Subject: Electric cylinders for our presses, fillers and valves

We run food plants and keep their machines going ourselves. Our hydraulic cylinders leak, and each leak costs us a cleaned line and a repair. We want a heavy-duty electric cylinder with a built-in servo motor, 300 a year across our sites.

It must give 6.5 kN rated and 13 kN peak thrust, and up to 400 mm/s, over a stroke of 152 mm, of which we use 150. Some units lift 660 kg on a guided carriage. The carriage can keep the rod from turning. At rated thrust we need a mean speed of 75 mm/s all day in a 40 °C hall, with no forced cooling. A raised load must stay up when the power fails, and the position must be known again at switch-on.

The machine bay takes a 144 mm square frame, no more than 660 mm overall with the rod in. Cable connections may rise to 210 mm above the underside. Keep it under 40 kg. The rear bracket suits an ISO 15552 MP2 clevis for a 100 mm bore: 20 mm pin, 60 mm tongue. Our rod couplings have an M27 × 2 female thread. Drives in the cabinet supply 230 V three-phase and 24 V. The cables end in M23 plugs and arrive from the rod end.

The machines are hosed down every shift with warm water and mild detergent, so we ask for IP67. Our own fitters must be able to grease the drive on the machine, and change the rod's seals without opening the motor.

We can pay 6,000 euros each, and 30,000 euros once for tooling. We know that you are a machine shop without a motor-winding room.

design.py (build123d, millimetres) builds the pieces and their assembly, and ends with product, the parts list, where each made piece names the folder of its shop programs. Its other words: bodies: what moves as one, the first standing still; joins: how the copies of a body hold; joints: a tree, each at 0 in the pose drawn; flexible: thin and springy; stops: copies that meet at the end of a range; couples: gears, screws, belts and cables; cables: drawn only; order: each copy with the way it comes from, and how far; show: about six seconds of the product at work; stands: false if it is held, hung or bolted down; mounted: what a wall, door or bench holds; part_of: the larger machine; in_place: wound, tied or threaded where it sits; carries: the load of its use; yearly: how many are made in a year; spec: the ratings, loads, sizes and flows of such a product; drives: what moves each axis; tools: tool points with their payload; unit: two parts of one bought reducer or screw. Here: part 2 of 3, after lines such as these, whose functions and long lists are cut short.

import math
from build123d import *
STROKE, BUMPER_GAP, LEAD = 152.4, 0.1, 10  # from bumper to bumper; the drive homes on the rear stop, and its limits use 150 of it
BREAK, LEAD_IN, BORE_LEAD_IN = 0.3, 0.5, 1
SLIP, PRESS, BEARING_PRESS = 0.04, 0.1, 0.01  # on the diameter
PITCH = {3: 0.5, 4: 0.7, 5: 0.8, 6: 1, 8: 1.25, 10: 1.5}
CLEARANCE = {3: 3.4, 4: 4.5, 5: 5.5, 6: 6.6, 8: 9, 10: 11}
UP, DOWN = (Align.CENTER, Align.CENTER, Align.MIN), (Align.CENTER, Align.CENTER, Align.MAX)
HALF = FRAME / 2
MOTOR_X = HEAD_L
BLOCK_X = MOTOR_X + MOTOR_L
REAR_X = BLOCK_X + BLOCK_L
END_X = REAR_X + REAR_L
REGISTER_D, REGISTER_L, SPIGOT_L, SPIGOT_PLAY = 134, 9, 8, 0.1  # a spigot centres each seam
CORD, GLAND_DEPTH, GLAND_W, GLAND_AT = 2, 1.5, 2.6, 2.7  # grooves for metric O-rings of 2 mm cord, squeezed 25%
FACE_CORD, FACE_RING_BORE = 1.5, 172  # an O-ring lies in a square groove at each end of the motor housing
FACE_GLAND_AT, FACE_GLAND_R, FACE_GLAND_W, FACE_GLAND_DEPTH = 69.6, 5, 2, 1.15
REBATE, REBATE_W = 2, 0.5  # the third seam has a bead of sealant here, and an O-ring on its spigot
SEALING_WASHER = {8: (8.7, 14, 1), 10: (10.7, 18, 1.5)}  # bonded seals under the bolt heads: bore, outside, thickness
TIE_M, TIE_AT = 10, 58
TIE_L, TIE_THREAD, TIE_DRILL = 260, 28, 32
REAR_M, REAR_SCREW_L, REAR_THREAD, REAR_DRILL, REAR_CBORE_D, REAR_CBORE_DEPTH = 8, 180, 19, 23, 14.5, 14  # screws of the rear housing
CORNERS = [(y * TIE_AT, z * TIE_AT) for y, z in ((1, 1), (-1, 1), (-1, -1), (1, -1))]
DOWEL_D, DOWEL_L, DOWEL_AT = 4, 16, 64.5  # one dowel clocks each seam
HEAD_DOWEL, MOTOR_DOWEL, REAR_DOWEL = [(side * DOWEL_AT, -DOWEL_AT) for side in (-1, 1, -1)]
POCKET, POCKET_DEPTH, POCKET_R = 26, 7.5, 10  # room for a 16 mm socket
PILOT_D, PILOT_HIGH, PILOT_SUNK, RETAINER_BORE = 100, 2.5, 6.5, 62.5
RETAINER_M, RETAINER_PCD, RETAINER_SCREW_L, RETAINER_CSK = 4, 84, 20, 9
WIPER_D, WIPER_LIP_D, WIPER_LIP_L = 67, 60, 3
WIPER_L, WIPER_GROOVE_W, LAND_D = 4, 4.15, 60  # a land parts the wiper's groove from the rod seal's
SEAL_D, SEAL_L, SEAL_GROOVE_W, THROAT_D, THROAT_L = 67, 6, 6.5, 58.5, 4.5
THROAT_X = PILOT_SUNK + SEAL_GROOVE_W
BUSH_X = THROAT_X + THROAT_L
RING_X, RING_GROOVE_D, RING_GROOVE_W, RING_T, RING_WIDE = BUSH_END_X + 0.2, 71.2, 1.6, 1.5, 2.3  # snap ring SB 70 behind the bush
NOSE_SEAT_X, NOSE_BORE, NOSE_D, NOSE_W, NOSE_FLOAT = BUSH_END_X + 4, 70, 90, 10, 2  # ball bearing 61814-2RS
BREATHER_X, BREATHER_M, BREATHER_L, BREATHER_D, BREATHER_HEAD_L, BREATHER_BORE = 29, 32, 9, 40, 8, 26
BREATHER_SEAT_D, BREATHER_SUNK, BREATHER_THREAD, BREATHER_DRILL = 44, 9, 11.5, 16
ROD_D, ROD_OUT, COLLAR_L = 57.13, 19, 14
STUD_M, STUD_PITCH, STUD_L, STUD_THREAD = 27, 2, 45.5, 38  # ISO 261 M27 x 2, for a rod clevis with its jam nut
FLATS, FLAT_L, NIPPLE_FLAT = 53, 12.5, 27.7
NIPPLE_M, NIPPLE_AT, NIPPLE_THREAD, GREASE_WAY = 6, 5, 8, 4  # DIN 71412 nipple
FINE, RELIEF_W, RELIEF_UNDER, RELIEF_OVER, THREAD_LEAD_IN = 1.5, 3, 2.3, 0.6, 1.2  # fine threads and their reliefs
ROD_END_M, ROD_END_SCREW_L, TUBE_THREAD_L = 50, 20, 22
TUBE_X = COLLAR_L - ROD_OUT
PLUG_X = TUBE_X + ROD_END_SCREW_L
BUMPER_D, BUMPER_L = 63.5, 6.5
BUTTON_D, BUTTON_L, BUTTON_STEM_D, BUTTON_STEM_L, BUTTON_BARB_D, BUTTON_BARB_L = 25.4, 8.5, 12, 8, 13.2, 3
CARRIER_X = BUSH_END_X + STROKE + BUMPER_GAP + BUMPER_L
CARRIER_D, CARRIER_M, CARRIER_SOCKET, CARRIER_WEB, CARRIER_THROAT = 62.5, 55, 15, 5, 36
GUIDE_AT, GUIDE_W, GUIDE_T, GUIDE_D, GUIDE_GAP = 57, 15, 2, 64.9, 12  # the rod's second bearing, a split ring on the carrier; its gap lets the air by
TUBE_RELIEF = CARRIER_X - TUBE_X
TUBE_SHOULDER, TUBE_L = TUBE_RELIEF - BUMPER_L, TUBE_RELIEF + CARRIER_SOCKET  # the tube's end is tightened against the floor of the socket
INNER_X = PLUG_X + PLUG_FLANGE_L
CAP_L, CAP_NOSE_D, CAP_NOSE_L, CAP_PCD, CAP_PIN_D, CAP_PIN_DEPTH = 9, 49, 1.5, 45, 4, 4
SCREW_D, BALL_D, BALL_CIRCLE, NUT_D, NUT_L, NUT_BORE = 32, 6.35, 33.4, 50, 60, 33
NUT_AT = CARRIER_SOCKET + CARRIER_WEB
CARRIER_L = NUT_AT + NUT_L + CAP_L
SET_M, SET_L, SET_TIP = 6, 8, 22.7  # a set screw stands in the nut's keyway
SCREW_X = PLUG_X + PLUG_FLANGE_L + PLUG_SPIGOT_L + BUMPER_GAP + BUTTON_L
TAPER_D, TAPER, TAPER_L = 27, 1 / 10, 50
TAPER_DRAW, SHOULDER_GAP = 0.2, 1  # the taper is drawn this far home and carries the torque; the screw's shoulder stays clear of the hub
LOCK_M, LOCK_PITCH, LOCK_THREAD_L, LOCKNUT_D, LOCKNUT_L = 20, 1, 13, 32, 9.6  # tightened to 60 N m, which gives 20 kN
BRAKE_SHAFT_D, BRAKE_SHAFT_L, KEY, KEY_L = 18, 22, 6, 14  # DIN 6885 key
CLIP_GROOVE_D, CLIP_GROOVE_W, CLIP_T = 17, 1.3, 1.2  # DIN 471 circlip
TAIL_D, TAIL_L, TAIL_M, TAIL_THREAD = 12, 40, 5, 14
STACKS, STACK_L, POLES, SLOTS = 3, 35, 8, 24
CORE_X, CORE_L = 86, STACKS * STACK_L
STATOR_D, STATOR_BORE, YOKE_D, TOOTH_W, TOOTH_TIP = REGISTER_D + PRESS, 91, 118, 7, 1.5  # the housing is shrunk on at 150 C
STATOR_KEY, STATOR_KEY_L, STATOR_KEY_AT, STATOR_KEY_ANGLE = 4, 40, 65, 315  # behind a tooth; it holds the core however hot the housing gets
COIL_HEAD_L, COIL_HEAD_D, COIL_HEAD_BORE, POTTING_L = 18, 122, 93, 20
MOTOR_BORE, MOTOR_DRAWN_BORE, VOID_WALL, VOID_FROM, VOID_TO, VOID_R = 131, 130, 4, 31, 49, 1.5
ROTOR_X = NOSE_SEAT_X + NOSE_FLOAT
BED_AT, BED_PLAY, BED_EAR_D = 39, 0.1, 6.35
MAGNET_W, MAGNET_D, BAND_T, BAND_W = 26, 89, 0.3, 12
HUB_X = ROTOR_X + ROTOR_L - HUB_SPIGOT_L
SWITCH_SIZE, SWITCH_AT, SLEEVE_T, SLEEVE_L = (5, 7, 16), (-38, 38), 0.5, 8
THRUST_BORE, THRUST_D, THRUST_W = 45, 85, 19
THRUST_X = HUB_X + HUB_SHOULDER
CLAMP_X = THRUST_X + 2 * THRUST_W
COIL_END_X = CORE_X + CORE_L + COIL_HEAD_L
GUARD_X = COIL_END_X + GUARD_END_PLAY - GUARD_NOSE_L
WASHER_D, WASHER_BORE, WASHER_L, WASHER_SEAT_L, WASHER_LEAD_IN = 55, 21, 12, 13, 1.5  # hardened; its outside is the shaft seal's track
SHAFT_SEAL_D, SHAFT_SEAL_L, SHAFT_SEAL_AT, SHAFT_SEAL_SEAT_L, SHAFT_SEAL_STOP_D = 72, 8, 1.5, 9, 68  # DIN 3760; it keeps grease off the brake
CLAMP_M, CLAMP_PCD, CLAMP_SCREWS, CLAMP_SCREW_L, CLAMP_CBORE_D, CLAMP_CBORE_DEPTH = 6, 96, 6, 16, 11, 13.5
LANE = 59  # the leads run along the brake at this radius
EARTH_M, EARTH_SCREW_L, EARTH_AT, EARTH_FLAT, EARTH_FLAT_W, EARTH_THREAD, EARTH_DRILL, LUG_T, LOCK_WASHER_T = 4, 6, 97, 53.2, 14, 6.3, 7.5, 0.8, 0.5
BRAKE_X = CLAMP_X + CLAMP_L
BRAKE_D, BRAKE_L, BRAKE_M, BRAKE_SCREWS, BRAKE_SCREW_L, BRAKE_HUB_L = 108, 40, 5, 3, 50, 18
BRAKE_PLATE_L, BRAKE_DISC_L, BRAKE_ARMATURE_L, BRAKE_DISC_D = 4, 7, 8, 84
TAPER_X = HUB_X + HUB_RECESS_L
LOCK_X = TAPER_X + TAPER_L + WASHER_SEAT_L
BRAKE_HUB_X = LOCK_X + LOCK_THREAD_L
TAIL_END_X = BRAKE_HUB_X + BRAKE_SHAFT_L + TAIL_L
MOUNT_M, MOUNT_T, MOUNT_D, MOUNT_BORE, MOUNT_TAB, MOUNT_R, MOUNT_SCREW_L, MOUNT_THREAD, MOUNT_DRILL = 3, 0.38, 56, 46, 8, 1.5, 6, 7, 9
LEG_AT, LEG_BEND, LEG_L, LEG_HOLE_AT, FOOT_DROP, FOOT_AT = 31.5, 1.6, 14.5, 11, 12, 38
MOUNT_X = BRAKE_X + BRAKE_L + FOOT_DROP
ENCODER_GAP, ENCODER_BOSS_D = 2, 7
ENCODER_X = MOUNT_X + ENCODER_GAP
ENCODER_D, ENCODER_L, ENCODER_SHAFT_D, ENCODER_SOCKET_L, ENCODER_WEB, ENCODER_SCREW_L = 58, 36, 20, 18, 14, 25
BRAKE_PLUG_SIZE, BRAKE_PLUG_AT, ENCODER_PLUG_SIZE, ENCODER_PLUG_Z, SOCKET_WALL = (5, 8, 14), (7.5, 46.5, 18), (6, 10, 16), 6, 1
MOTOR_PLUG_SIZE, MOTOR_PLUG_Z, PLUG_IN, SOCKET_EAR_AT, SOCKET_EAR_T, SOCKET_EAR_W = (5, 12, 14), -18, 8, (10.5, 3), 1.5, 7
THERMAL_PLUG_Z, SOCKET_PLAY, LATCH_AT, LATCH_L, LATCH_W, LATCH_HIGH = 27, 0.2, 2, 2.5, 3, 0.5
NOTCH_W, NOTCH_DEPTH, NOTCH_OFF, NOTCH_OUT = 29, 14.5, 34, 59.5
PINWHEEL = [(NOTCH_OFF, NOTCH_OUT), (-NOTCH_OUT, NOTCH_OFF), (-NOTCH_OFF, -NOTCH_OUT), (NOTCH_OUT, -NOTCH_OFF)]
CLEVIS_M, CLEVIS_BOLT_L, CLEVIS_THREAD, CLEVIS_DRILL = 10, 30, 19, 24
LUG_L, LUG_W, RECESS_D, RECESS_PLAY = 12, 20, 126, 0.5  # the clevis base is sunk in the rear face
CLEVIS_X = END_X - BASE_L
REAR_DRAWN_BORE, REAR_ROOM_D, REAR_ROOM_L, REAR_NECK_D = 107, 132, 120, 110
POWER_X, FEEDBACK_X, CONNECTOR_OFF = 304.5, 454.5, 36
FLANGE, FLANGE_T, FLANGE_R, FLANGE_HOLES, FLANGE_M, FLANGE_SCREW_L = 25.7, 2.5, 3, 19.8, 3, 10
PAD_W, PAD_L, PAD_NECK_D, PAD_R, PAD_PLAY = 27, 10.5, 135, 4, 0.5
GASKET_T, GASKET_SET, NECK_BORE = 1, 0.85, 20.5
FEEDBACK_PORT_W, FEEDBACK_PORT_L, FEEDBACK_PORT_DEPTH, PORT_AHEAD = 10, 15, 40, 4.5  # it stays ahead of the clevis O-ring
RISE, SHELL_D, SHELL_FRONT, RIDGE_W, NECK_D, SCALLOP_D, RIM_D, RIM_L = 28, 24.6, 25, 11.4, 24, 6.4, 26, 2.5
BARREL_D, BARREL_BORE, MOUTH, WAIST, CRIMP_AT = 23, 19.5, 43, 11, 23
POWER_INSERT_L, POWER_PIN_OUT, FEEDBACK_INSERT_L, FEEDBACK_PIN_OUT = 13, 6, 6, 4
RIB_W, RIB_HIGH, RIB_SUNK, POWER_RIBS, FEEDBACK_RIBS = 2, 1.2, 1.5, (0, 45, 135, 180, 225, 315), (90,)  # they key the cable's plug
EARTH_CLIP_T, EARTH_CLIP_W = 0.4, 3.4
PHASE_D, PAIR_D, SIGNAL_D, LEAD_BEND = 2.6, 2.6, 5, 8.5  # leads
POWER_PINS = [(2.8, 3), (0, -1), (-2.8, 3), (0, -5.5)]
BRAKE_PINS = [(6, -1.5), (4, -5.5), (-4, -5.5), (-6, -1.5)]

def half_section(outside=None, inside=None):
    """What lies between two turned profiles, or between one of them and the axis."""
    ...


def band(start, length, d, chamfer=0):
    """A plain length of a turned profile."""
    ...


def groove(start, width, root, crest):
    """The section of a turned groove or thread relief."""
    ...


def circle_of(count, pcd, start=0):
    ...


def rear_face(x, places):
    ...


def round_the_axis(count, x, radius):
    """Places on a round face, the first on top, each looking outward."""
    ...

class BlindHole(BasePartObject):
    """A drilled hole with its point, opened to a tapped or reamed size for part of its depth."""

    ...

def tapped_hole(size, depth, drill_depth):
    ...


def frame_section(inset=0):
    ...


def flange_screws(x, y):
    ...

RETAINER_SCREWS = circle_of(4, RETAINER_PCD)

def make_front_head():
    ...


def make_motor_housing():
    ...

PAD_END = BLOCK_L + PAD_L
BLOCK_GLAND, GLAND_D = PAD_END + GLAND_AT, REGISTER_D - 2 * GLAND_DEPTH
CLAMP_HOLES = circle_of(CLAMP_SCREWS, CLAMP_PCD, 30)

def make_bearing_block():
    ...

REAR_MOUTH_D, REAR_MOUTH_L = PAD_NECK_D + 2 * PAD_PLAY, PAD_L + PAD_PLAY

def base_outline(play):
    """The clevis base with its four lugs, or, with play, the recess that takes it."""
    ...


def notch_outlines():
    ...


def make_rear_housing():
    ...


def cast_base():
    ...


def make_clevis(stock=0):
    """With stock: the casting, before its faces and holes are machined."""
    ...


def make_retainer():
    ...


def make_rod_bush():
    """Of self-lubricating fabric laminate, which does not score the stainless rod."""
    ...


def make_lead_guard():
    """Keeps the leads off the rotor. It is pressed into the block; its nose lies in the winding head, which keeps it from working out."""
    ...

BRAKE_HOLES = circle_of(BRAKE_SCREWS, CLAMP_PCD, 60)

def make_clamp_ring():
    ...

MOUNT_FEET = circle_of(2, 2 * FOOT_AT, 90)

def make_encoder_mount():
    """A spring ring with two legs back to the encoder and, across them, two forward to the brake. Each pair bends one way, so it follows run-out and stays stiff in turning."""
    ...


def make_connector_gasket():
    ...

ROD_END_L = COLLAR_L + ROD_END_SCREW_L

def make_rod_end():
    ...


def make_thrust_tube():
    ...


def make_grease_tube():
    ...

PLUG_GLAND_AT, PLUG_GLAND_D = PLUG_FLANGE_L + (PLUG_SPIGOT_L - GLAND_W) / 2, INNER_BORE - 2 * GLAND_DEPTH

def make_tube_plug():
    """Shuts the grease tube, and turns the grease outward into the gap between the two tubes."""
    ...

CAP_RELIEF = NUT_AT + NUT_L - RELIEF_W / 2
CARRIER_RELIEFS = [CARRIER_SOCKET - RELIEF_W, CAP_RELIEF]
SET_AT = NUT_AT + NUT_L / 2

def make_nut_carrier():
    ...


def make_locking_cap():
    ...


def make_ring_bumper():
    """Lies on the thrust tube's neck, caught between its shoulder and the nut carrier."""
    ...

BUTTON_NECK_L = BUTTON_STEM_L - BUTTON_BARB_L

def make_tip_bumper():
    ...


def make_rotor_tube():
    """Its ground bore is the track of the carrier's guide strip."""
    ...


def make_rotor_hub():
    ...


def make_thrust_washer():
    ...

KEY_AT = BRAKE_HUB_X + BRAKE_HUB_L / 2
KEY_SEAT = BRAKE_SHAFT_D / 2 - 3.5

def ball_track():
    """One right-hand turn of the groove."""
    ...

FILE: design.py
def make_ball_screw():
    taper, lock, brake, end = TAPER_X - SCREW_X, LOCK_X - SCREW_X, BRAKE_HUB_X - SCREW_X, TAIL_END_X - SCREW_X
    shoulder, tight = taper - SHOULDER_GAP, TAPER_D + TAPER * TAPER_DRAW
    with BuildPart() as screw:
        revolve(half_section([(0, SCREW_D, LEAD_IN), (shoulder, SCREW_D, BREAK), (shoulder, tight + TAPER * SHOULDER_GAP), (taper + TAPER_L, tight - TAPER * TAPER_L),
                              *band(taper + TAPER_L, WASHER_SEAT_L, WASHER_BORE - SLIP / 2), (lock, LOCK_M), (brake, LOCK_M), (brake, BRAKE_SHAFT_D),
                              (brake + BRAKE_SHAFT_L, BRAKE_SHAFT_D, LEAD_IN), (brake + BRAKE_SHAFT_L, TAIL_D - SLIP / 2), (end, TAIL_D - SLIP / 2, LEAD_IN)]), Axis.X)
        turn = ball_track()
        with Locations(*[(LEAD * k, 0, 0) for k in range(-1, int(taper / LEAD) - 1)]):
            add(turn, mode=Mode.SUBTRACT)
        revolve(groove(brake + BRAKE_HUB_L, CLIP_GROOVE_W, CLIP_GROOVE_D, LOCK_M), Axis.X, mode=Mode.SUBTRACT)
        with BuildSketch(Plane.XY.offset(KEY_SEAT)):
            with Locations((KEY_AT - SCREW_X, 0)):
                SlotOverall(KEY_L, KEY)
        extrude(amount=KEY, mode=Mode.SUBTRACT)
        socket = [(0, BUTTON_STEM_D, LEAD_IN), (BUTTON_NECK_L - BREAK, BUTTON_STEM_D), *band(BUTTON_NECK_L - BREAK, BUTTON_BARB_L + 1, BUTTON_BARB_D + BREAK)]
        revolve(half_section(inside=socket), Axis.X, mode=Mode.SUBTRACT)
        with rear_face(end, [(0, 0)]):
            BlindHole(*tapped_hole(TAIL_M, TAIL_THREAD, TAIL_THREAD + 3))
    return screw.part


def make_ball_nut():  # its balls and their track are left out
    with BuildPart() as nut:
        revolve(half_section(band(0, NUT_L, NUT_D - SLIP, LEAD_IN), band(0, NUT_L, NUT_BORE, LEAD_IN)), Axis.X)
        with BuildSketch(Plane.XY.offset(SET_TIP)):
            with Locations((NUT_L / 2, 0)):
                SlotOverall(2 * LEAD, SET_M + SLIP)
        extrude(amount=SET_L, mode=Mode.SUBTRACT)
        for k in range(4):  # the backs of the ball returns
            with BuildSketch(Plane(Rot(72 * (k + 1), 0, 0) * Pos(LEAD * (k + 1.5), 0, NUT_D / 2 - 1.5))):
                SlotOverall(LEAD + BALL_D, BALL_D + 3)
            extrude(amount=2, mode=Mode.SUBTRACT)
    return nut.part


def make_stator_core():
    with BuildPart() as core:
        with BuildSketch(Plane.YZ):
            Circle(STATOR_D / 2)
            Circle(STATOR_BORE / 2, mode=Mode.SUBTRACT)
            add(stator_slots(), mode=Mode.SUBTRACT)
            with PolarLocations(STATOR_BORE / 2, SLOTS, 180 / SLOTS):
                Rectangle(4 * TOOTH_TIP, 2, mode=Mode.SUBTRACT)
            with PolarLocations(STATOR_KEY_AT, 1, STATOR_KEY_ANGLE):
                Rectangle(STATOR_KEY, STATOR_KEY + SLIP, align=(Align.MIN, Align.CENTER), mode=Mode.SUBTRACT)
        extrude(amount=CORE_L)
    return core.part


def stator_slots():
    with BuildSketch(mode=Mode.PRIVATE) as slots:
        Circle(YOKE_D / 2)
        Circle(STATOR_BORE / 2 + TOOTH_TIP, mode=Mode.SUBTRACT)
        with PolarLocations(YOKE_D / 2, SLOTS):
            Rectangle(YOKE_D / 2, TOOTH_W, mode=Mode.SUBTRACT)
    return slots.sketch


def make_stator_winding():
    with BuildPart() as winding:
        extrude(Plane.YZ * stator_slots(), CORE_L, dir=(1, 0, 0))
        for start in (-COIL_HEAD_L, CORE_L):
            revolve(half_section(band(start, COIL_HEAD_L, COIL_HEAD_D), band(start, COIL_HEAD_L, COIL_HEAD_BORE)), Axis.X)
    return winding.part


def make_potting(diameter):
    """The resin between a winding head and the housing."""
    with BuildPart() as potting:
        revolve(half_section(band(0, POTTING_L, diameter), band(0, POTTING_L, COIL_HEAD_D)), Axis.X)
    return potting.part


def make_seam_sealant():
    """Fills the rebate of the third seam and the gap round the pad."""
    with BuildPart() as sealant:
        extrude(frame_section(BREAK) - frame_section(REBATE), REBATE_W, dir=(1, 0, 0))
        with Locations((0, CONNECTOR_OFF, HALF - REBATE)):
            Box(REAR_MOUTH_L, PAD_W + 2 * PAD_PLAY, REBATE - BREAK, align=(Align.MIN, Align.CENTER, Align.MIN))
            Box(PAD_L, PAD_W, REBATE, align=(Align.MIN, Align.CENTER, Align.MIN), mode=Mode.SUBTRACT)
    return sealant.part


def make_clevis_sealant():
    """Fills the gap round the clevis base, and so keeps water from between the steel and the aluminium."""
    with BuildPart() as sealant:
        extrude(Plane.YZ * (base_outline(RECESS_PLAY) - cast_base()), LUG_L, dir=(1, 0, 0))
        with BuildSketch(Plane.YZ.offset(LUG_L)):
            Circle(RECESS_D / 2)
            Circle(RECESS_D / 2 - RECESS_PLAY, mode=Mode.SUBTRACT)
            add(notch_outlines(), mode=Mode.SUBTRACT)
        extrude(amount=NOTCH_DEPTH)
    return sealant.part


def make_magnet():
    with BuildPart() as magnet:
        with BuildSketch(Plane.YZ):
            Circle(MAGNET_D / 2)
            with Locations((0, BED_AT)):
                Rectangle(MAGNET_W, MAGNET_W, align=(Align.CENTER, Align.MIN), mode=Mode.INTERSECT)
        extrude(amount=STACK_L)
    return magnet.part


def make_ring(outer, bore, length):
    with BuildPart() as ring:
        revolve(half_section(band(0, length, outer), band(0, length, bore)), Axis.X)
    return ring.part


def make_guide_strip():
    with BuildPart() as strip:
        with BuildSketch(Plane.YZ):
            Circle(GUIDE_D / 2)
            Circle(GUIDE_D / 2 - GUIDE_T, mode=Mode.SUBTRACT)
            Rectangle(GUIDE_GAP, GUIDE_D, align=(Align.CENTER, Align.MIN), mode=Mode.SUBTRACT)
        extrude(amount=GUIDE_W)
    return strip.part


def make_outer_ring(bore, outer, width, ball):
    """The outer ring; its two seals are drawn fast to it"""
    circle = (bore + outer) / 2
    with BuildPart() as ring:
        revolve(half_section(band(0, width, outer, LEAD_IN), band(0, width, circle + 0.6 * ball)), Axis.X)
        with Locations(Plane.YZ.offset(width / 2)):
            Torus(circle / 2, ball / 2 + 0.03, mode=Mode.SUBTRACT)
        for start in (1, width - 2):
            revolve(groove(start, 1, circle + 0.6 * ball, circle - 0.6 * ball + 0.2), Axis.X)
    return ring.part


def make_inner_ring(bore, outer, width, ball, balls):
    """The inner ring; its balls are drawn fast to it"""
    circle = (bore + outer) / 2
    with BuildPart() as ring:
        revolve(half_section(band(0, width, circle - 0.6 * ball), band(0, width, bore, LEAD_IN)), Axis.X)
        with round_the_axis(balls, width / 2, circle / 2):
            Sphere(ball / 2)
    return ring.part


def make_locknut():
    with BuildPart() as nut:
        revolve(half_section(band(0, LOCKNUT_L, LOCKNUT_D, LEAD_IN), band(0, LOCKNUT_L, LOCK_M)), Axis.X)
        with round_the_axis(4, LOCKNUT_L / 2, LOCKNUT_D / 2):
            Box(LOCKNUT_L, 4, 4, mode=Mode.SUBTRACT)
    return nut.part


def make_key(size, length):
    with BuildPart() as key:
        with BuildSketch():
            SlotOverall(length, size)
        extrude(amount=size)
    return key.part


def make_circlip():
    with BuildPart() as clip:
        with BuildSketch(Plane.YZ):
            with Locations((0, 0.5)):
                Circle(10.5)
            with Locations((-2.4, -10.2), (2.4, -10.2)):
                Circle(2)
                Circle(0.9, mode=Mode.SUBTRACT)
            Circle(CLIP_GROOVE_D / 2, mode=Mode.SUBTRACT)
            Rectangle(1.5, BRAKE_SHAFT_D, align=(Align.CENTER, Align.MAX), mode=Mode.SUBTRACT)
        extrude(amount=CLIP_T)
    return clip.part


def make_bush_ring():
    with BuildPart() as ring:
        with BuildSketch(Plane.YZ):
            Circle(RING_GROOVE_D / 2)
            Circle(RING_GROOVE_D / 2 - RING_WIDE, mode=Mode.SUBTRACT)
            Rectangle(6, RING_GROOVE_D, align=(Align.CENTER, Align.MIN), mode=Mode.SUBTRACT)
        extrude(amount=RING_T)
    return ring.part


def keyed_outline(size, grow=0):
    """A plug's outline; the cut corner lets it in one way only."""
    with BuildSketch(mode=Mode.PRIVATE) as outline:
        Rectangle(size[0] + grow, size[1] + grow)
        chamfer(outline.vertices().group_by(Axis.X)[-1].sort_by(Axis.Y)[-1], 1.5)
    return outline.sketch


def make_plug(size):
    with BuildPart() as plug:
        extrude(keyed_outline(size), size[2])
        with BuildSketch(Plane.XZ):  # the latch
            with Locations((size[0] / 2, LATCH_AT)):
                Polygon((0, 0), (LATCH_HIGH, LATCH_L), (0, LATCH_L), align=None)
        extrude(amount=LATCH_W / 2, both=True)
    return plug.part


def make_socket(size):
    """A socket for that plug, whose nose rests on z = 0."""
    with BuildPart() as socket:
        with Locations((0, 0, -2 * SOCKET_WALL)):
            Box(size[0] + 2 * SOCKET_WALL, size[1] + 2 * SOCKET_WALL, PLUG_IN + 2 * SOCKET_WALL, align=UP)
        extrude(keyed_outline(size, SOCKET_PLAY), PLUG_IN, mode=Mode.SUBTRACT)
        with Locations((size[0] / 2, 0, LATCH_AT)):
            Box(2 * SOCKET_WALL, LATCH_W + 2 * SOCKET_PLAY, LATCH_L + SOCKET_PLAY, align=UP, mode=Mode.SUBTRACT)
    return socket.part


def make_motor_socket():
    """It ends the stator's leads, and is screwed to the back of the brake by its ear."""
    with BuildPart() as socket:
        add(make_socket(MOTOR_PLUG_SIZE))
        with BuildSketch(Plane.YZ.offset(-MOTOR_PLUG_SIZE[0] / 2 - SOCKET_WALL)):
            with Locations(SOCKET_EAR_AT):
                Rectangle(SOCKET_EAR_W, SOCKET_EAR_W)
                Circle(CLEARANCE[MOUNT_M] / 2, mode=Mode.SUBTRACT)
        extrude(amount=SOCKET_EAR_T)
    return socket.part


SOCKET_SCREW = (CONNECTOR_OFF + SOCKET_EAR_AT[0], MOTOR_PLUG_Z + SOCKET_EAR_AT[1])
BRAKE_BACK_HOLES = [*MOUNT_FEET, SOCKET_SCREW]


def make_brake_body():
    armature = BRAKE_PLATE_L + BRAKE_DISC_L
    x, y, z = BRAKE_PLUG_AT
    with BuildPart() as brake:
        revolve(half_section(band(0, BRAKE_PLATE_L, BRAKE_D), band(0, BRAKE_PLATE_L, 56)), Axis.X)
        revolve(half_section([(armature, BRAKE_D), (BRAKE_L, BRAKE_D, BORE_LEAD_IN)], band(armature, BRAKE_L - armature, 42)), Axis.X)
        revolve(groove(armature + BRAKE_ARMATURE_L, 0.4, BRAKE_D - 4, BRAKE_D), Axis.X, mode=Mode.SUBTRACT)
        with rear_face(BRAKE_PLATE_L, BRAKE_HOLES):
            Cylinder(4.5, BRAKE_DISC_L, align=UP)
        with rear_face(BRAKE_L, BRAKE_HOLES):
            Hole(CLEARANCE[BRAKE_M] / 2)
        with rear_face(BRAKE_L, BRAKE_BACK_HOLES):
            BlindHole(*tapped_hole(MOUNT_M, MOUNT_THREAD, MOUNT_DRILL))
        with Locations((BRAKE_L, y, z - PLUG_IN + 3)):
            Box(x - BRAKE_PLUG_SIZE[0] / 2 - SOCKET_WALL, BRAKE_PLUG_SIZE[1], PLUG_IN, align=(Align.MIN, Align.CENTER, Align.CENTER))
        with Locations((BRAKE_L + x, y, z - PLUG_IN)):
            add(make_socket(BRAKE_PLUG_SIZE))
    return brake.part


def make_brake_disc():
    disc = BRAKE_X + BRAKE_PLATE_L - BRAKE_HUB_X
    with BuildPart() as hub:
        revolve(half_section(band(0, BRAKE_HUB_L, 34), band(0, BRAKE_HUB_L, BRAKE_SHAFT_D + SLIP / 2, BREAK)), Axis.X)
        revolve(half_section(band(disc + 0.05, BRAKE_DISC_L - 0.1, BRAKE_DISC_D), band(disc + 0.05, BRAKE_DISC_L - 0.1, 34)), Axis.X)
        Box(BRAKE_HUB_L, KEY + SLIP / 2, KEY_SEAT + KEY + BREAK, align=(Align.MIN, Align.CENTER, Align.MIN), mode=Mode.SUBTRACT)
    return hub.part


SIGNAL_X = FEEDBACK_X - PORT_AHEAD + 1.5
ENCODER_BOSS_AT = LEG_HOLE_AT - ENCODER_GAP


def make_encoder_body():
    with BuildPart() as encoder:
        revolve(half_section([(0, ENCODER_D, LEAD_IN), (ENCODER_L, ENCODER_D, BORE_LEAD_IN)], band(0, ENCODER_L, ENCODER_SHAFT_D + 2 * SLIP)), Axis.X)
        revolve(groove(2 * ENCODER_L / 3, 0.6, ENCODER_D - 1, ENCODER_D), Axis.X, mode=Mode.SUBTRACT)
        with Locations(*[Plane((ENCODER_BOSS_AT, side * LEG_AT, 0), z_dir=(0, side, 0)) for side in (-1, 1)]):
            Cylinder(ENCODER_BOSS_D / 2, MOUNT_THREAD, align=DOWN)
            BlindHole(*tapped_hole(MOUNT_M, MOUNT_THREAD, MOUNT_DRILL))
        with Locations((SIGNAL_X - ENCODER_X, -ENCODER_D / 2, 0)):
            Box(ENCODER_PLUG_SIZE[0], 2 * (CONNECTOR_OFF - ENCODER_PLUG_SIZE[1] / 2 - SOCKET_WALL) - ENCODER_D + SOCKET_WALL, PLUG_IN)
        with Locations((SIGNAL_X - ENCODER_X, -CONNECTOR_OFF, ENCODER_PLUG_Z - PLUG_IN)):
            add(make_socket(ENCODER_PLUG_SIZE))
    return encoder.part


def make_encoder_shaft():
    inside = [(-ENCODER_SOCKET_L, TAIL_D, LEAD_IN), (0, TAIL_D), (0, CLEARANCE[TAIL_M]), (ENCODER_WEB, CLEARANCE[TAIL_M])]
    with BuildPart() as shaft:
        revolve(half_section(band(-ENCODER_SOCKET_L, ENCODER_SOCKET_L + ENCODER_WEB, ENCODER_SHAFT_D), inside), Axis.X)
    return shaft.part


def make_thermal_switch():
    with BuildPart() as switch:
        Box(*SWITCH_SIZE, align=(Align.MIN, Align.CENTER, Align.CENTER))
        fillet(switch.edges().filter_by(Axis.Z).group_by(Axis.X)[-1], 2)
    return switch.part


def make_switch_sleeve():
    """The insulating cap between the thermal switch and the winding."""
    with BuildPart() as sleeve:
        Box(SLEEVE_L, SWITCH_SIZE[1] + 2 * SLEEVE_T, SWITCH_SIZE[2] + 2 * SLEEVE_T, align=(Align.MIN, Align.CENTER, Align.CENTER))
        offset(amount=-SLEEVE_T, openings=sleeve.faces().sort_by(Axis.X)[-1])
    return sleeve.part


def make_earth_lug():
    with BuildPart() as lug:
        with BuildSketch():
            Circle(4)
            Rectangle(4, 8, align=(Align.CENTER, Align.MIN))
            Circle(2.15, mode=Mode.SUBTRACT)
        extrude(amount=LUG_T)
        with BuildSketch(Plane.XZ.offset(-7)):
            with Locations((0, 2.2)):
                Circle(2.1)
        extrude(amount=-6)
    return lug.part


def make_wiper():
    outside = [(-WIPER_LIP_L, ROD_D + 1.5), (-WIPER_LIP_L + 1, WIPER_LIP_D), (0, WIPER_LIP_D), (0, WIPER_D), (WIPER_L, WIPER_D)]
    inside = [(-WIPER_LIP_L, ROD_D - 0.3), (-WIPER_LIP_L + 1, ROD_D - 0.3), (0, ROD_D + 0.6), (WIPER_L, ROD_D + 0.6)]
    with BuildPart() as wiper:
        revolve(half_section(outside, inside), Axis.X)
    return wiper.part


def make_rod_seal():
    with BuildPart() as seal:
        revolve(half_section([(0, SEAL_D + 1), (SEAL_L / 2, SEAL_D), (SEAL_L, SEAL_D)], [(0, ROD_D - 0.8), (SEAL_L / 2, ROD_D), (SEAL_L, ROD_D)]), Axis.X)
        revolve(groove(0, SEAL_L / 2, (SEAL_D + ROD_D) / 2 - 1.8, (SEAL_D + ROD_D) / 2 + 1.8), Axis.X, mode=Mode.SUBTRACT)
    return seal.part


def make_shaft_seal():
    """Its lip faces the bearings; the garter spring is left out"""
    inside = [(1, WASHER_D + 2), (2.5, WASHER_D - 0.6), (SHAFT_SEAL_L - 2, WASHER_D + 2), (SHAFT_SEAL_L, WASHER_D + 2)]
    with BuildPart() as seal:
        revolve(half_section(band(0, SHAFT_SEAL_L, SHAFT_SEAL_D + PRESS, LEAD_IN), [(0, WASHER_D + 5), (1, WASHER_D + 5), *inside]), Axis.X)
        revolve(groove(0, SHAFT_SEAL_L - 2, WASHER_D + 5, SHAFT_SEAL_STOP_D), Axis.X, mode=Mode.SUBTRACT)
    return seal.part


def make_breather():
    """Air passes a ring of holes in its head, and the membrane under them. The axis is x, and the head points to the rear."""
    with BuildPart() as breather:
        revolve(half_section([(-BREATHER_L, BREATHER_M, THREAD_LEAD_IN), (0, BREATHER_M), (0, BREATHER_D), (BREATHER_HEAD_L, BREATHER_D, BORE_LEAD_IN)]), Axis.X)
        revolve(half_section(inside=band(-BREATHER_L, BREATHER_L, BREATHER_BORE)), Axis.X, mode=Mode.SUBTRACT)
        revolve(groove(0, GLAND_DEPTH, BREATHER_M, BREATHER_M + 2 * GLAND_W), Axis.X, mode=Mode.SUBTRACT)
        with rear_face(BREATHER_HEAD_L, circle_of(12, 20)):
            Hole(1.5, BREATHER_HEAD_L)
        with BuildSketch(Plane.YZ.offset(BREATHER_HEAD_L)):
            RegularPolygon(5, 6, major_radius=False)
        extrude(amount=-6, mode=Mode.SUBTRACT)
    return breather.part


def make_breather_membrane():
    with BuildPart() as membrane:
        revolve(half_section(band(-LEAD_IN, LEAD_IN, BREATHER_BORE)), Axis.X)
    return membrane.part


def make_grease_nipple():
    """Its taper thread is tight before the hexagon lands."""
    with BuildPart() as nipple:
        with BuildSketch(Plane.XZ):
            Polygon((1, -5.5), (3, -5.5), (3, 0), (3, 7), (2.3, 8), (2.3, 9.5), (3.25, 11), (3.25, 12.3), (2.1, 15), (1, 15), align=None)
        revolve(axis=Axis.Z)
        with BuildSketch(Plane.XY.offset(3)):
            RegularPolygon(3.5, 6, major_radius=False, rotation=30)
            Circle(2, mode=Mode.SUBTRACT)
        extrude(amount=3)
        with Locations((0, 0, 13.7)):
            Sphere(1.25)
    return nipple.part


def make_connector_shell():
    axis = Plane.YZ * Pos(0, RISE)
    with BuildPart() as shell:
        with BuildSketch():
            RectangleRounded(FLANGE, FLANGE, FLANGE_R)
        extrude(amount=FLANGE_T)
        with BuildSketch(Plane(axis).offset(-SHELL_FRONT)):
            Circle(SHELL_D / 2)
            Rectangle(RIDGE_W, RIM_D / 2, align=(Align.CENTER, Align.MIN))
        extrude(amount=SHELL_FRONT + NECK_D / 2)
        with BuildSketch(Plane.XY.offset(FLANGE_T)):  # the back is as round as the neck
            Rectangle(SHELL_D, 2 * SHELL_D, align=(Align.MIN, Align.CENTER))
            Circle(NECK_D / 2, mode=Mode.SUBTRACT)
        extrude(amount=RISE + SHELL_D, mode=Mode.SUBTRACT)
        Cylinder(NECK_D / 2, RISE, align=UP)
        Box(NECK_D / 2, RIDGE_W, RISE + RIM_D / 2, align=(Align.MIN, Align.CENTER, Align.MIN))  # the ridge runs on down the back
        # the M23 x 1 thread for the cable's coupling nut is drawn plain
        barrel = [(-MOUTH, BARREL_D, LEAD_IN), (-SHELL_FRONT - RIM_L, BARREL_D), (-SHELL_FRONT - RIM_L, BARREL_D - 1.5), (-SHELL_FRONT - BREAK, BARREL_D - 1.5),
                  (-SHELL_FRONT - BREAK, RIM_D - BREAK, LEAD_IN), (RIM_L - SHELL_FRONT, RIM_D - BREAK, BREAK)]
        revolve(Pos(0, 0, RISE) * half_section(barrel), Axis((0, 0, RISE), (1, 0, 0)))
        with BuildSketch(Plane.XY.offset(FLANGE_T)):  # scallops let the key reach the flange screws
            with Locations(*flange_screws(0, 0)):
                Circle(SCALLOP_D / 2)
        extrude(amount=RISE + SHELL_D, mode=Mode.SUBTRACT)
        with Locations(*[(x, y, FLANGE_T) for x, y in flange_screws(0, 0)]):
            Hole(FLANGE_M / 2 + 0.1, FLANGE_T)
        Cylinder(NECK_BORE / 2, RISE + 5, align=UP, mode=Mode.SUBTRACT)
        with BuildSketch(Plane(axis)):
            SlotOverall(BARREL_BORE + 1.5, WAIST, rotation=90)
        extrude(amount=-CRIMP_AT, mode=Mode.SUBTRACT)
        with BuildSketch(Plane(axis).offset(-MOUTH)):
            Circle(BARREL_BORE / 2)
        extrude(amount=MOUTH - FLANGE_HOLES / 2 - SCALLOP_D / 2 - 1, mode=Mode.SUBTRACT)
    return shell.part


def make_insert(length, pins, ribs):
    """The insulator of a connector; pins: (y, z, diameter); ribs: their angles."""
    with BuildPart() as insert:
        with BuildSketch(Plane.YZ):
            Circle(BARREL_BORE / 2)
            for y, z, d in pins:
                with Locations((y, z)):
                    Circle(d / 2, mode=Mode.SUBTRACT)
        extrude(amount=-length)
        with BuildSketch(Plane.YZ):
            with Locations(*[Rot(0, 0, angle) * Pos(BARREL_BORE / 2, 0) for angle in ribs]):
                Rectangle(2 * RIB_HIGH, RIB_W)
            Circle(BARREL_BORE / 2, mode=Mode.INTERSECT)
        extrude(amount=CRIMP_AT + RIB_SUNK - MOUTH)
    return insert.part


def make_earth_clip():
    """Joins the earth pin to the connector's shell."""
    with BuildPart() as clip:
        with BuildSketch(Plane.YZ):
            with Locations(POWER_PINS[-1]):
                Circle(EARTH_CLIP_W / 2)
                Rectangle(EARTH_CLIP_W, BARREL_BORE, align=(Align.CENTER, Align.MAX))
                Circle(1, mode=Mode.SUBTRACT)
            Circle(BARREL_BORE / 2, mode=Mode.INTERSECT)
        extrude(amount=-EARTH_CLIP_T)
    return clip.part


def make_contact(d, length):
    with BuildPart() as contact:
        revolve(half_section([(-length, d, d / 4), (0, d)]), Axis.X)
    return contact.part


# ---------------------------------------------------------------- standard parts: the axis is z, and a screw's shank points down

CAP_HEAD = {3: (5.5, 2.5), 4: (7, 3), 5: (8.5, 4), 6: (10, 5), 8: (13, 6)}  # ISO 4762: head, key
HEX_HEAD = {10: (16, 6.4)}  # ISO 4014 and 4017: across flats, height


def hex_socket(top, key):
    with BuildSketch(Plane.XY.offset(top), mode=Mode.PRIVATE) as socket:
        RegularPolygon(key / 2, 6, major_radius=False)
    return socket.sketch


def make_cap_screw(size, length):
    head, key = CAP_HEAD[size]
    with BuildPart() as screw:
        Cylinder(head / 2, size, align=UP)
        Cylinder(size / 2, length, align=DOWN)
        chamfer(screw.edges().filter_by(GeomType.CIRCLE).sort_by(Axis.Z)[::3], size / 10)
        extrude(hex_socket(size, key), -0.55 * size, mode=Mode.SUBTRACT)
    return screw.part


def make_hex_bolt(size, length):
    flats, height = HEX_HEAD[size]
    with BuildPart() as bolt:
        extrude(hex_socket(0, flats), height)
        with BuildSketch(Plane.XZ):
            Polygon((flats / 2, height), (flats, height - flats / 2 * math.tan(math.radians(30))), (flats, height), align=None)
        revolve(axis=Axis.Z, mode=Mode.SUBTRACT)
        Cylinder(size / 2, length, align=DOWN)
        chamfer(bolt.edges().sort_by(Axis.Z)[0], 0.6)
    return bolt.part


def make_countersunk_screw():
    with BuildPart() as screw:
        Cone(RETAINER_M / 2, RETAINER_CSK / 2, (RETAINER_CSK - RETAINER_M) / 2, align=DOWN)
        Cylinder(RETAINER_M / 2, RETAINER_SCREW_L, align=DOWN)
        chamfer(screw.edges().sort_by(Axis.Z)[0], RETAINER_M / 10)
        extrude(hex_socket(0, 2.5), -1.8, mode=Mode.SUBTRACT)
    return screw.part


def make_set_screw():
    with BuildPart() as screw:
        Cylinder(SET_M / 2, SET_L, align=DOWN)
        chamfer(screw.edges().sort_by(Axis.Z)[0], 0.6)
        extrude(hex_socket(0, 3), -3.1, mode=Mode.SUBTRACT)
    return screw.part


def make_washer(bore, outer, thickness):
    with BuildPart() as washer:
        Cylinder(outer / 2, thickness, align=UP)
        Hole(bore / 2)
    return washer.part


def make_dowel(length):
    with BuildPart() as dowel:
        Cylinder(DOWEL_D / 2, length, align=UP)
        chamfer(dowel.edges().filter_by(GeomType.CIRCLE), DOWEL_D / 10)
    return dowel.part


def make_o_ring(bore, cord=CORD):
    with BuildPart() as ring:
        Torus((bore + cord) / 2, cord / 2)
    return ring.part

def make_face_ring():
    """An O-ring as it lies in its square groove."""
    with BuildPart() as ring:
        with BuildSketch(mode=Mode.PRIVATE) as square:
            RectangleRounded(2 * FACE_GLAND_AT, 2 * FACE_GLAND_AT, FACE_GLAND_R)
        path = square.sketch.face().outer_wire()
        with BuildSketch(Plane(path @ 0, z_dir=path % 0)):
            Circle(FACE_CORD / 2)
        sweep(path=path)
    return ring.part


# ---------------------------------------------------------------- assembly

TO_FRONT, TO_REAR = (0, -90, 0), (0, 90, 0)  # turn a standard part's z that way
CONNECTOR_Z = HALF + GASKET_SET
CONNECTORS = [(POWER_X, CONNECTOR_OFF), (FEEDBACK_X, -CONNECTOR_OFF)]
FEEDBACK_PINS = circle_of(9, 13, 90) + circle_of(3, 5, 90)
BRAKE_END_X = BRAKE_X + BRAKE_L
BRAKE_PLUG_X, THERMAL_PLUG_X = BRAKE_END_X + BRAKE_PLUG_AT[0], BRAKE_END_X + 2 * SOCKET_WALL
MOTOR_PLUG_X = BRAKE_END_X + MOTOR_PLUG_SIZE[0] / 2 + SOCKET_WALL
EARTH_X = BLOCK_X + EARTH_AT
BREATHER_Y, TO_FAR_SIDE = HALF - BREATHER_SUNK, (0, 0, 90)
STUD_TIP = [-ROD_OUT - STUD_L, 0, HALF]


def at(x, y=0, z=0, turn=(0, 0, 0)):
    """A place, with z counted from the centre line."""
    return Location((x, y, HALF + z), turn)


def rolled(x, count, k):
    """On the centre line, turned about it by k of count steps."""
    return at(x, turn=(360 * k / count, 0, 0))


if __name__ == "__main__":
    dowel, magnet, connector, gasket = make_dowel(DOWEL_L), make_magnet(), make_connector_shell(), make_connector_gasket()
    mount_screw = make_cap_screw(MOUNT_M, MOUNT_SCREW_L)
    thrust_outer, thrust_inner = make_outer_ring(THRUST_BORE, THRUST_D, THRUST_W, 12), make_inner_ring(THRUST_BORE, THRUST_D, THRUST_W, 12, 14)
    assembly = Compound(children=[
        at(0) * make_front_head(),  # Front head-1
        at(MOTOR_X) * make_motor_housing(),  # Motor housing-1
        at(BLOCK_X) * make_bearing_block(),  # Bearing block-1
        at(REAR_X) * make_rear_housing(),  # Rear housing-1
        at(CLEVIS_X) * make_clevis(),  # Clevis-1
        *[at(x, turn=TO_REAR) * make_face_ring() for x in (MOTOR_X - FACE_GLAND_DEPTH / 2, BLOCK_X + FACE_GLAND_DEPTH / 2)],  # Face O-ring
        at(BLOCK_X + BLOCK_GLAND + GLAND_W / 2, turn=TO_REAR) * make_o_ring(REGISTER_D - 2 * CORD),  # Seam O-ring-1
        at(REAR_X) * make_seam_sealant(),  # Seam sealant-1
        at(CLEVIS_X) * make_clevis_sealant(),  # Clevis sealant-1
        at(CLEVIS_X - GLAND_DEPTH / 2, turn=TO_REAR) * make_o_ring(REAR_NECK_D),  # Clevis O-ring-1
        *[at(x - DOWEL_L / 2, y, z, TO_REAR) * dowel for x, (y, z) in ((MOTOR_X, HEAD_DOWEL), (BLOCK_X, MOTOR_DOWEL), (REAR_X, REAR_DOWEL))],  # Seam dowel
        *[at(POCKET_DEPTH, y, z, TO_FRONT) * make_washer(*SEALING_WASHER[TIE_M]) for y, z in CORNERS],  # Tie washer
        *[at(POCKET_DEPTH - SEALING_WASHER[TIE_M][2], y, z, (0, -90, 90)) * make_hex_bolt(TIE_M, TIE_L) for y, z in CORNERS],  # Tie bolt
        *[at(END_X - REAR_CBORE_DEPTH, y, z, TO_REAR) * make_washer(*SEALING_WASHER[REAR_M]) for y, z in CORNERS],  # Housing washer
        *[at(END_X - REAR_CBORE_DEPTH + SEALING_WASHER[REAR_M][2], y, z, TO_REAR) * make_cap_screw(REAR_M, REAR_SCREW_L) for y, z in CORNERS],  # Housing screw
        *[at(CLEVIS_X + LUG_L, y, z, TO_REAR) * make_washer(*SEALING_WASHER[CLEVIS_M]) for y, z in PINWHEEL],  # Clevis washer
        *[at(CLEVIS_X + LUG_L + SEALING_WASHER[CLEVIS_M][2], y, z, (0, 90, 90 + 90 * k)) * make_hex_bolt(CLEVIS_M, CLEVIS_BOLT_L) for k, (y, z) in enumerate(PINWHEEL)],  # Clevis bolt
        at(BREATHER_X, BREATHER_Y, 0, TO_FAR_SIDE) * make_breather(),  # Breather-1
        at(BREATHER_X, BREATHER_Y, 0, TO_FAR_SIDE) * make_breather_membrane(),  # Breather membrane-1
        at(BREATHER_X, BREATHER_Y + GLAND_DEPTH / 2, 0, (90, 0, 0)) * make_o_ring(BREATHER_M),  # Breather O-ring-1
        at(-PILOT_HIGH) * make_retainer(),  # Retainer-1
        *[at(-PILOT_HIGH, y, z, TO_FRONT) * make_countersunk_screw() for y, z in RETAINER_SCREWS],  # Retainer screw
        at(0) * make_wiper(),  # Wiper-1
        at((PILOT_SUNK + THROAT_X - SEAL_L) / 2) * make_rod_seal(),  # Rod seal-1
        at(BUSH_X) * make_rod_bush(),  # Rod bush-1
        at(RING_X) * make_bush_ring(),  # Bush ring-1
        at(ROTOR_X) * make_outer_ring(NOSE_BORE, NOSE_D, NOSE_W, 5.5),  # Nose bearing outer ring-1
        at(CORE_X) * make_stator_core(),  # Stator core-1
        at(CORE_X) * make_stator_winding(),  # Stator winding-1
        rolled(CORE_X + CORE_L / 2, 360, STATOR_KEY_ANGLE - 90) * Pos(0, 0, STATOR_KEY_AT) * make_key(STATOR_KEY, STATOR_KEY_L),  # Stator key-1
        at(CORE_X - POTTING_L) * make_potting(REGISTER_D),  # Front potting-1
        at(CORE_X + CORE_L) * make_potting(MOTOR_BORE),  # Rear potting-1
        at(COIL_END_X, *SWITCH_AT, (135, 0, 0)) * make_switch_sleeve(),  # Switch sleeve-1
        at(COIL_END_X + SLEEVE_T, *SWITCH_AT, (135, 0, 0)) * make_thermal_switch(),  # Thermal switch-1
        at(MOTOR_PLUG_X, CONNECTOR_OFF, MOTOR_PLUG_Z) * make_motor_socket(),  # Motor socket-1
        at(BRAKE_END_X + SOCKET_EAR_T, *SOCKET_SCREW, TO_REAR) * mount_screw,  # Socket screw-1
        at(MOTOR_PLUG_X, CONNECTOR_OFF, MOTOR_PLUG_Z) * make_plug(MOTOR_PLUG_SIZE),  # Motor plug-1
        at(GUARD_X) * make_lead_guard(),  # Lead guard-1
        *[at(THRUST_X + k * THRUST_W) * thrust_outer for k in range(2)],  # Thrust bearing outer ring
        at(CLAMP_X) * make_clamp_ring(),  # Clamp ring-1
        at(CLAMP_X + SHAFT_SEAL_AT) * make_shaft_seal(),  # Shaft seal-1
        *[at(BRAKE_X - CLAMP_CBORE_DEPTH, y, z, TO_REAR) * make_cap_screw(CLAMP_M, CLAMP_SCREW_L) for y, z in CLAMP_HOLES],  # Clamp screw
        at(EARTH_X, 0, EARTH_FLAT) * make_earth_lug(),  # Earth lug-1
        at(EARTH_X, 0, EARTH_FLAT + LUG_T) * make_washer(4.3, 8, LOCK_WASHER_T),  # Earth washer-1
        at(EARTH_X, 0, EARTH_FLAT + LUG_T + LOCK_WASHER_T) * make_cap_screw(EARTH_M, EARTH_SCREW_L),  # Earth screw-1
        at(BRAKE_X) * make_brake_body(),  # Brake body-1
        *[at(BRAKE_END_X, y, z, TO_REAR) * make_cap_screw(BRAKE_M, BRAKE_SCREW_L) for y, z in BRAKE_HOLES],  # Brake screw
        at(BRAKE_PLUG_X, BRAKE_PLUG_AT[1], BRAKE_PLUG_AT[2] - PLUG_IN) * make_plug(BRAKE_PLUG_SIZE),  # Brake plug-1
        at(THERMAL_PLUG_X, -CONNECTOR_OFF, THERMAL_PLUG_Z, TO_REAR) * make_socket(BRAKE_PLUG_SIZE),  # Thermal socket-1
        at(THERMAL_PLUG_X, -CONNECTOR_OFF, THERMAL_PLUG_Z, TO_REAR) * make_plug(BRAKE_PLUG_SIZE),  # Thermal plug-1
        at(MOUNT_X, turn=(0, 90, 90)) * make_encoder_mount(),  # Encoder mount-1
        *[at(BRAKE_END_X + MOUNT_T, y, z, TO_REAR) * mount_screw for y, z in MOUNT_FEET],  # Foot screw
        *[at(MOUNT_X + LEG_HOLE_AT, side * (LEG_AT + MOUNT_T), 0, (-90 * side, 0, 0)) * mount_screw for side in (-1, 1)],  # Mount screw
        at(ENCODER_X) * make_encoder_body(),  # Encoder body-1
        at(SIGNAL_X, -CONNECTOR_OFF, ENCODER_PLUG_Z - PLUG_IN) * make_plug(ENCODER_PLUG_SIZE),  # Encoder plug-1
        *[at(x, y, HALF) * gasket for x, y in CONNECTORS],  # Connector gasket
        at(*CONNECTORS[0], CONNECTOR_Z) * connector,  # Power connector-1
        at(*CONNECTORS[1], CONNECTOR_Z) * connector,  # Feedback connector-1
        *[at(x, y, CONNECTOR_Z + FLANGE_T) * make_cap_screw(FLANGE_M, FLANGE_SCREW_L) for place in CONNECTORS for x, y in flange_screws(*place)],  # Flange screw
        at(POWER_X - CRIMP_AT, CONNECTOR_OFF, CONNECTOR_Z + RISE) * make_insert(POWER_INSERT_L, [(*pin, 2) for pin in POWER_PINS] + [(*pin, 1) for pin in BRAKE_PINS], POWER_RIBS),  # Power insert-1
        at(POWER_X - CRIMP_AT - POWER_INSERT_L, CONNECTOR_OFF, CONNECTOR_Z + RISE) * make_earth_clip(),  # Earth clip-1
        *[at(POWER_X - CRIMP_AT, CONNECTOR_OFF + y, CONNECTOR_Z + RISE + z) * make_contact(2, POWER_INSERT_L + POWER_PIN_OUT) for y, z in POWER_PINS],  # Power pin
        *[at(POWER_X - CRIMP_AT, CONNECTOR_OFF + y, CONNECTOR_Z + RISE + z) * make_contact(1, POWER_INSERT_L + POWER_PIN_OUT) for y, z in BRAKE_PINS],  # Brake pin
        at(FEEDBACK_X - CRIMP_AT, -CONNECTOR_OFF, CONNECTOR_Z + RISE) * make_insert(FEEDBACK_INSERT_L, [(*pin, 1) for pin in FEEDBACK_PINS], FEEDBACK_RIBS),  # Feedback insert-1
        *[at(FEEDBACK_X - CRIMP_AT, -CONNECTOR_OFF + y, CONNECTOR_Z + RISE + z) * make_contact(1, FEEDBACK_INSERT_L + FEEDBACK_PIN_OUT) for y, z in FEEDBACK_PINS],  # Feedback pin
        at(ROTOR_X) * make_rotor_tube(),  # Rotor tube-1
        *[rolled(CORE_X + stack * STACK_L, POLES, pole) * magnet for stack in range(STACKS) for pole in range(POLES)],  # Magnet
        *[at(CORE_X + (stack + 0.5) * STACK_L - BAND_W / 2) * make_ring(MAGNET_D + 2 * BAND_T, MAGNET_D, BAND_W) for stack in range(STACKS)],  # Magnet band
        at(ROTOR_X) * make_inner_ring(NOSE_BORE, NOSE_D, NOSE_W, 5.5, 24),  # Nose bearing inner ring-1
        at(HUB_X) * make_rotor_hub(),  # Rotor hub-1
        *[at(THRUST_X + k * THRUST_W) * thrust_inner for k in range(2)],  # Thrust bearing inner ring
        at(SCREW_X) * make_ball_screw(),  # Ball screw-1
        at(SCREW_X - BUTTON_L) * make_tip_bumper(),  # Tip bumper-1
        at(CLAMP_X) * make_thrust_washer(),  # Thrust washer-1
        at(CLAMP_X + WASHER_L) * make_locknut(),  # Locknut-1
        at(KEY_AT, 0, KEY_SEAT) * make_key(KEY, KEY_L),  # Brake key-1
        at(BRAKE_HUB_X) * make_brake_disc(),  # Brake disc-1
        at(BRAKE_HUB_X + BRAKE_HUB_L) * make_circlip(),  # Circlip-1
        at(TAIL_END_X) * make_encoder_shaft(),  # Encoder shaft-1
        at(TAIL_END_X + ENCODER_WEB, turn=TO_REAR) * make_cap_screw(TAIL_M, ENCODER_SCREW_L),  # Encoder screw-1
        at(TUBE_X) * make_thrust_tube(),  # Thrust tube-1
        at(-ROD_OUT) * make_rod_end(),  # Rod end-1
        at(NIPPLE_AT - ROD_OUT, 0, NIPPLE_FLAT) * make_grease_nipple(),  # Grease nipple-1
        at(PLUG_X) * make_tube_plug(),  # Tube plug-1
        at(PLUG_X + PLUG_GLAND_AT + GLAND_W / 2, turn=TO_REAR) * make_o_ring(37.5),  # Plug O-ring-1
        at(INNER_X) * make_grease_tube(),  # Grease tube-1
        at(CARRIER_X - BUMPER_L) * make_ring_bumper(),  # Ring bumper-1
        at(CARRIER_X) * make_nut_carrier(),  # Nut carrier-1
        at(CARRIER_X + GUIDE_AT) * make_guide_strip(),  # Guide strip-1
        at(CARRIER_X + NUT_AT) * make_ball_nut(),  # Ball nut-1
        at(CARRIER_X + SET_AT, 0, SET_TIP + SET_L) * make_set_screw(),  # Nut set screw-1
        at(CARRIER_X + NUT_AT + NUT_L) * make_locking_cap(),  # Locking cap-1
    ])


# ---------------------------------------------------------------- product

def copies(name, count, first=1):
    return [f"{name}-{k}" for k in range(first, first + count)]


def thread(male, d, pitch, start, end, y=0, z=0):
    return {"male": male, "d": d, "pitch": pitch, "from": [start, y, z], "to": [end, y, z]}


def made(folder, material, finish, *threads):
    return {"folder": folder, "material": material, "finish": finish, **({"threads": list(threads)} if threads else {})}


def bought(name, finish, material, grams, *threads):
    return {"bought": name, "finish": finish, "material": material, "grams": grams, **({"threads": list(threads)} if threads else {})}


def stainless(name, finish="stainless steel"):
    return {"bought": name, "finish": finish, "material": "stainless steel 316"}


def o_ring(bore, cord=CORD):
    return {"bought": f"ORING {bore}x{cord}", "finish": "black rubber", "material": "rubber FKM"}


def sealing_washer(size, finish):
    """Its rubber lip is drawn as part of the ring"""
    return stainless("bonded sealing washer M{}, {} x {} x {}, FKM lip".format(size, *SEALING_WASHER[size]), finish)


def put(names, way=None, travel=None):
    return {"put": [names] if isinstance(names, str) else names, **({"from": way, "travel": travel} if way else {})}


def lead(d, finish, *points):
    """A fixed lead through (x, y, z above the centre line, direction)."""
    return {"d": d, "finish": finish, "through": [["body", [x, y, HALF + z], way] for x, y, z, way in points]}


def out_of_connector(x, y, pin, over, down_at, radius):
    """From a pin's crimp through the elbow, and down the port; over: (y, z) in the waist, from the barrel's axis."""
    axis = CONNECTOR_Z + RISE
    return [(x - CRIMP_AT, y + pin[0], axis + pin[1], REAR), (x + down_at - radius, y + over[0], axis + over[1], REAR),
            (x + down_at, y + over[0], axis + over[1] - radius, BELOW)]


def lane(y):
    """How high a lead lies that runs along the brake, y off the centre."""
    return math.sqrt(LANE ** 2 - y ** 2)


def into_window(pin, over, down_at, side):
    """From the power connector down its port, and back through the block's window."""
    x, y = POWER_X + down_at, CONNECTOR_OFF + side
    return [*out_of_connector(POWER_X, CONNECTOR_OFF, pin, over, down_at, LEAD_BEND), (x, y, lane(y) + LEAD_BEND, BELOW), (x + LEAD_BEND, y, lane(y), REAR),
            (BLOCK_X + PAD_END + SPIGOT_L, y, lane(y), REAR)]


def round_the_brake(y, side, end):
    """From the lane above (side 1) or below (-1) the brake to the motor plug or its socket."""
    return [(MOTOR_PLUG_X - LEAD_BEND, y, side * lane(y), REAR), (MOTOR_PLUG_X, y, side * (lane(y) - LEAD_BEND), [0, 0, -side]), (MOTOR_PLUG_X, y, end, [0, 0, -side])]


def phase_lead(pin, finish):
    return lead(PHASE_D, finish, *into_window(pin, pin, 2, pin[0]), *round_the_brake(CONNECTOR_OFF + pin[0], 1, MOTOR_PLUG_Z + MOTOR_PLUG_SIZE[2]))


def stator_lead(pin, finish):
    y = CONNECTOR_OFF + pin[0]
    return lead(PHASE_D, finish, (COIL_END_X, y, -lane(y), REAR), *round_the_brake(y, -1, MOTOR_PLUG_Z - 2 * SOCKET_WALL))


FRONT, REAR, ABOVE, BELOW, NEAR_SIDE, FAR_SIDE = [-1, 0, 0], [1, 0, 0], [0, 0, 1], [0, 0, -1], [0, -1, 0], [0, 1, 0]
WHITE, STEEL, BLACKENED = "#f4f4f2 paint", "steel", "blackened steel"
BALL_SCREW = "ball screw 32 x 10 with cylindrical nut, tracks 60 HRC, lead error 0.05 in 300, ends finished"
STATOR = "frameless servo motor stator 134 x 91 x 105 with flying leads, 8 poles, 230 V 10.5 A, 13 N m rated, 25 N m peak, 2400 rpm"
SWITCH = "thermal switch in its cap, opens at 100 C, 24 V, reinforced insulation to a 230 V winding, tested at 4 kV"
BREATHER = "membrane breather M32 x 1.5, 16 l/min at 12 mbar, IP67 and IP69K"
THRUST_BEARING, NOSE_BEARING = "angular contact ball bearing 7209 B-2RS, 45 x 85 x 19, sealed, for pairing", "ball bearing 61814-2RS, 70 x 90 x 10, sealed"
BRAKE = "spring-applied holding brake 30 N m, 24 V 16 W, 108 x 40"
ENCODER = "multi-turn absolute encoder, 1024 sine periods, 4096 turns, 9 V 0.7 W, 12 mm hollow shaft"
POWER_CONNECTOR, FEEDBACK_CONNECTOR = "M23 angled power connector, 8 poles, earthed shell, 630 V 28 A, IP67", "M23 angled signal connector, 12 poles, IP67"
MAGNETS, BANDS = copies("Magnet", STACKS * POLES), copies("Magnet band", STACKS)
PHASES = list(zip(POWER_PINS, ("red plastic", "black plastic", "blue plastic")))
POWER_SET = ["Power connector-1", "Power insert-1", "Earth clip-1", *copies("Power pin", len(POWER_PINS)), *copies("Brake pin", len(BRAKE_PINS))]
FEEDBACK_SET = ["Feedback connector-1", "Feedback insert-1", *copies("Feedback pin", len(FEEDBACK_PINS))]

product = {
    "name": "Heavy-duty electric cylinder, 144 mm frame, 152 mm stroke",
    "yearly": 300,
    "pieces": {
        "Front head": made("front_head", "aluminium 6061-T6", WHITE),
        "Motor housing": made("motor_housing", "aluminium 6063-T6", WHITE),
        "Bearing block": made("bearing_block", "aluminium 6061-T6", WHITE),
        "Rear housing": made("rear_housing", "aluminium 6063-T6", WHITE),
        "Clevis": made("clevis", "stainless steel 316", "stainless steel"),
        "Retainer": made("retainer", "stainless steel 316", "stainless steel"),
        "Rod bush": made("rod_bush", "phenolic laminate", "#5a4a3a plastic"),
        "Lead guard": made("lead_guard", "phenolic laminate", "#c9b98a plastic"),
        "Clamp ring": made("clamp_ring", "steel C45", BLACKENED),
        "Encoder mount": {**made("encoder_mount", "stainless spring steel 301", "stainless steel"), "flexible": True},
        "Connector gasket": made("connector_gasket", "rubber FKM", "white rubber"),
        "Rod end": made("rod_end", "stainless steel 316", "stainless steel", thread(True, STUD_M, STUD_PITCH, -STUD_L, STUD_THREAD - STUD_L),
                        thread(True, ROD_END_M, FINE, COLLAR_L + RELIEF_W, ROD_END_L)),
        "Thrust tube": made("thrust_tube", "stainless steel 316", "stainless steel", thread(False, ROD_END_M, FINE, 0, TUBE_THREAD_L),
                            thread(True, CARRIER_M, FINE, TUBE_RELIEF + RELIEF_W, TUBE_L)),
        "Grease tube": made("grease_tube", "mild steel S235", BLACKENED),
        "Tube plug": made("tube_plug", "free-cutting steel 11SMnPb30", BLACKENED),
        "Nut carrier": made("nut_carrier", "alloy steel 42CrMo4", BLACKENED, thread(False, CARRIER_M, FINE, 0, CARRIER_RELIEFS[0]),
                            thread(False, CARRIER_M, FINE, CAP_RELIEF + RELIEF_W, CARRIER_L)),
        "Locking cap": made("locking_cap", "alloy steel 42CrMo4", BLACKENED, thread(True, CARRIER_M, FINE, CAP_NOSE_L, CAP_L)),
        "Ring bumper": made("ring_bumper", "TPU", "#d9b98a plastic"),
        "Tip bumper": made("tip_bumper", "TPU", "#d9b98a plastic"),
        "Rotor tube": made("rotor_tube", "structural steel S355", STEEL),
        "Rotor hub": made("rotor_hub", "alloy steel 42CrMo4", STEEL),
        "Thrust washer": made("thrust_washer", "alloy steel 42CrMo4", STEEL),
        "Ball screw": bought(BALL_SCREW, STEEL, "bearing steel 100Cr6", 1800, thread(True, LOCK_M, LOCK_PITCH, LOCK_X - SCREW_X, BRAKE_HUB_X - SCREW_X),
                             thread(False, TAIL_M, PITCH[TAIL_M], TAIL_END_X - SCREW_X, TAIL_END_X - SCREW_X - TAIL_THREAD)),
        "Ball nut": bought(BALL_SCREW, STEEL, "case-hardening steel 16MnCr5", 500),
        "Stator core": bought(STATOR, "dark grey steel", "electrical steel M270-35A", 4200),
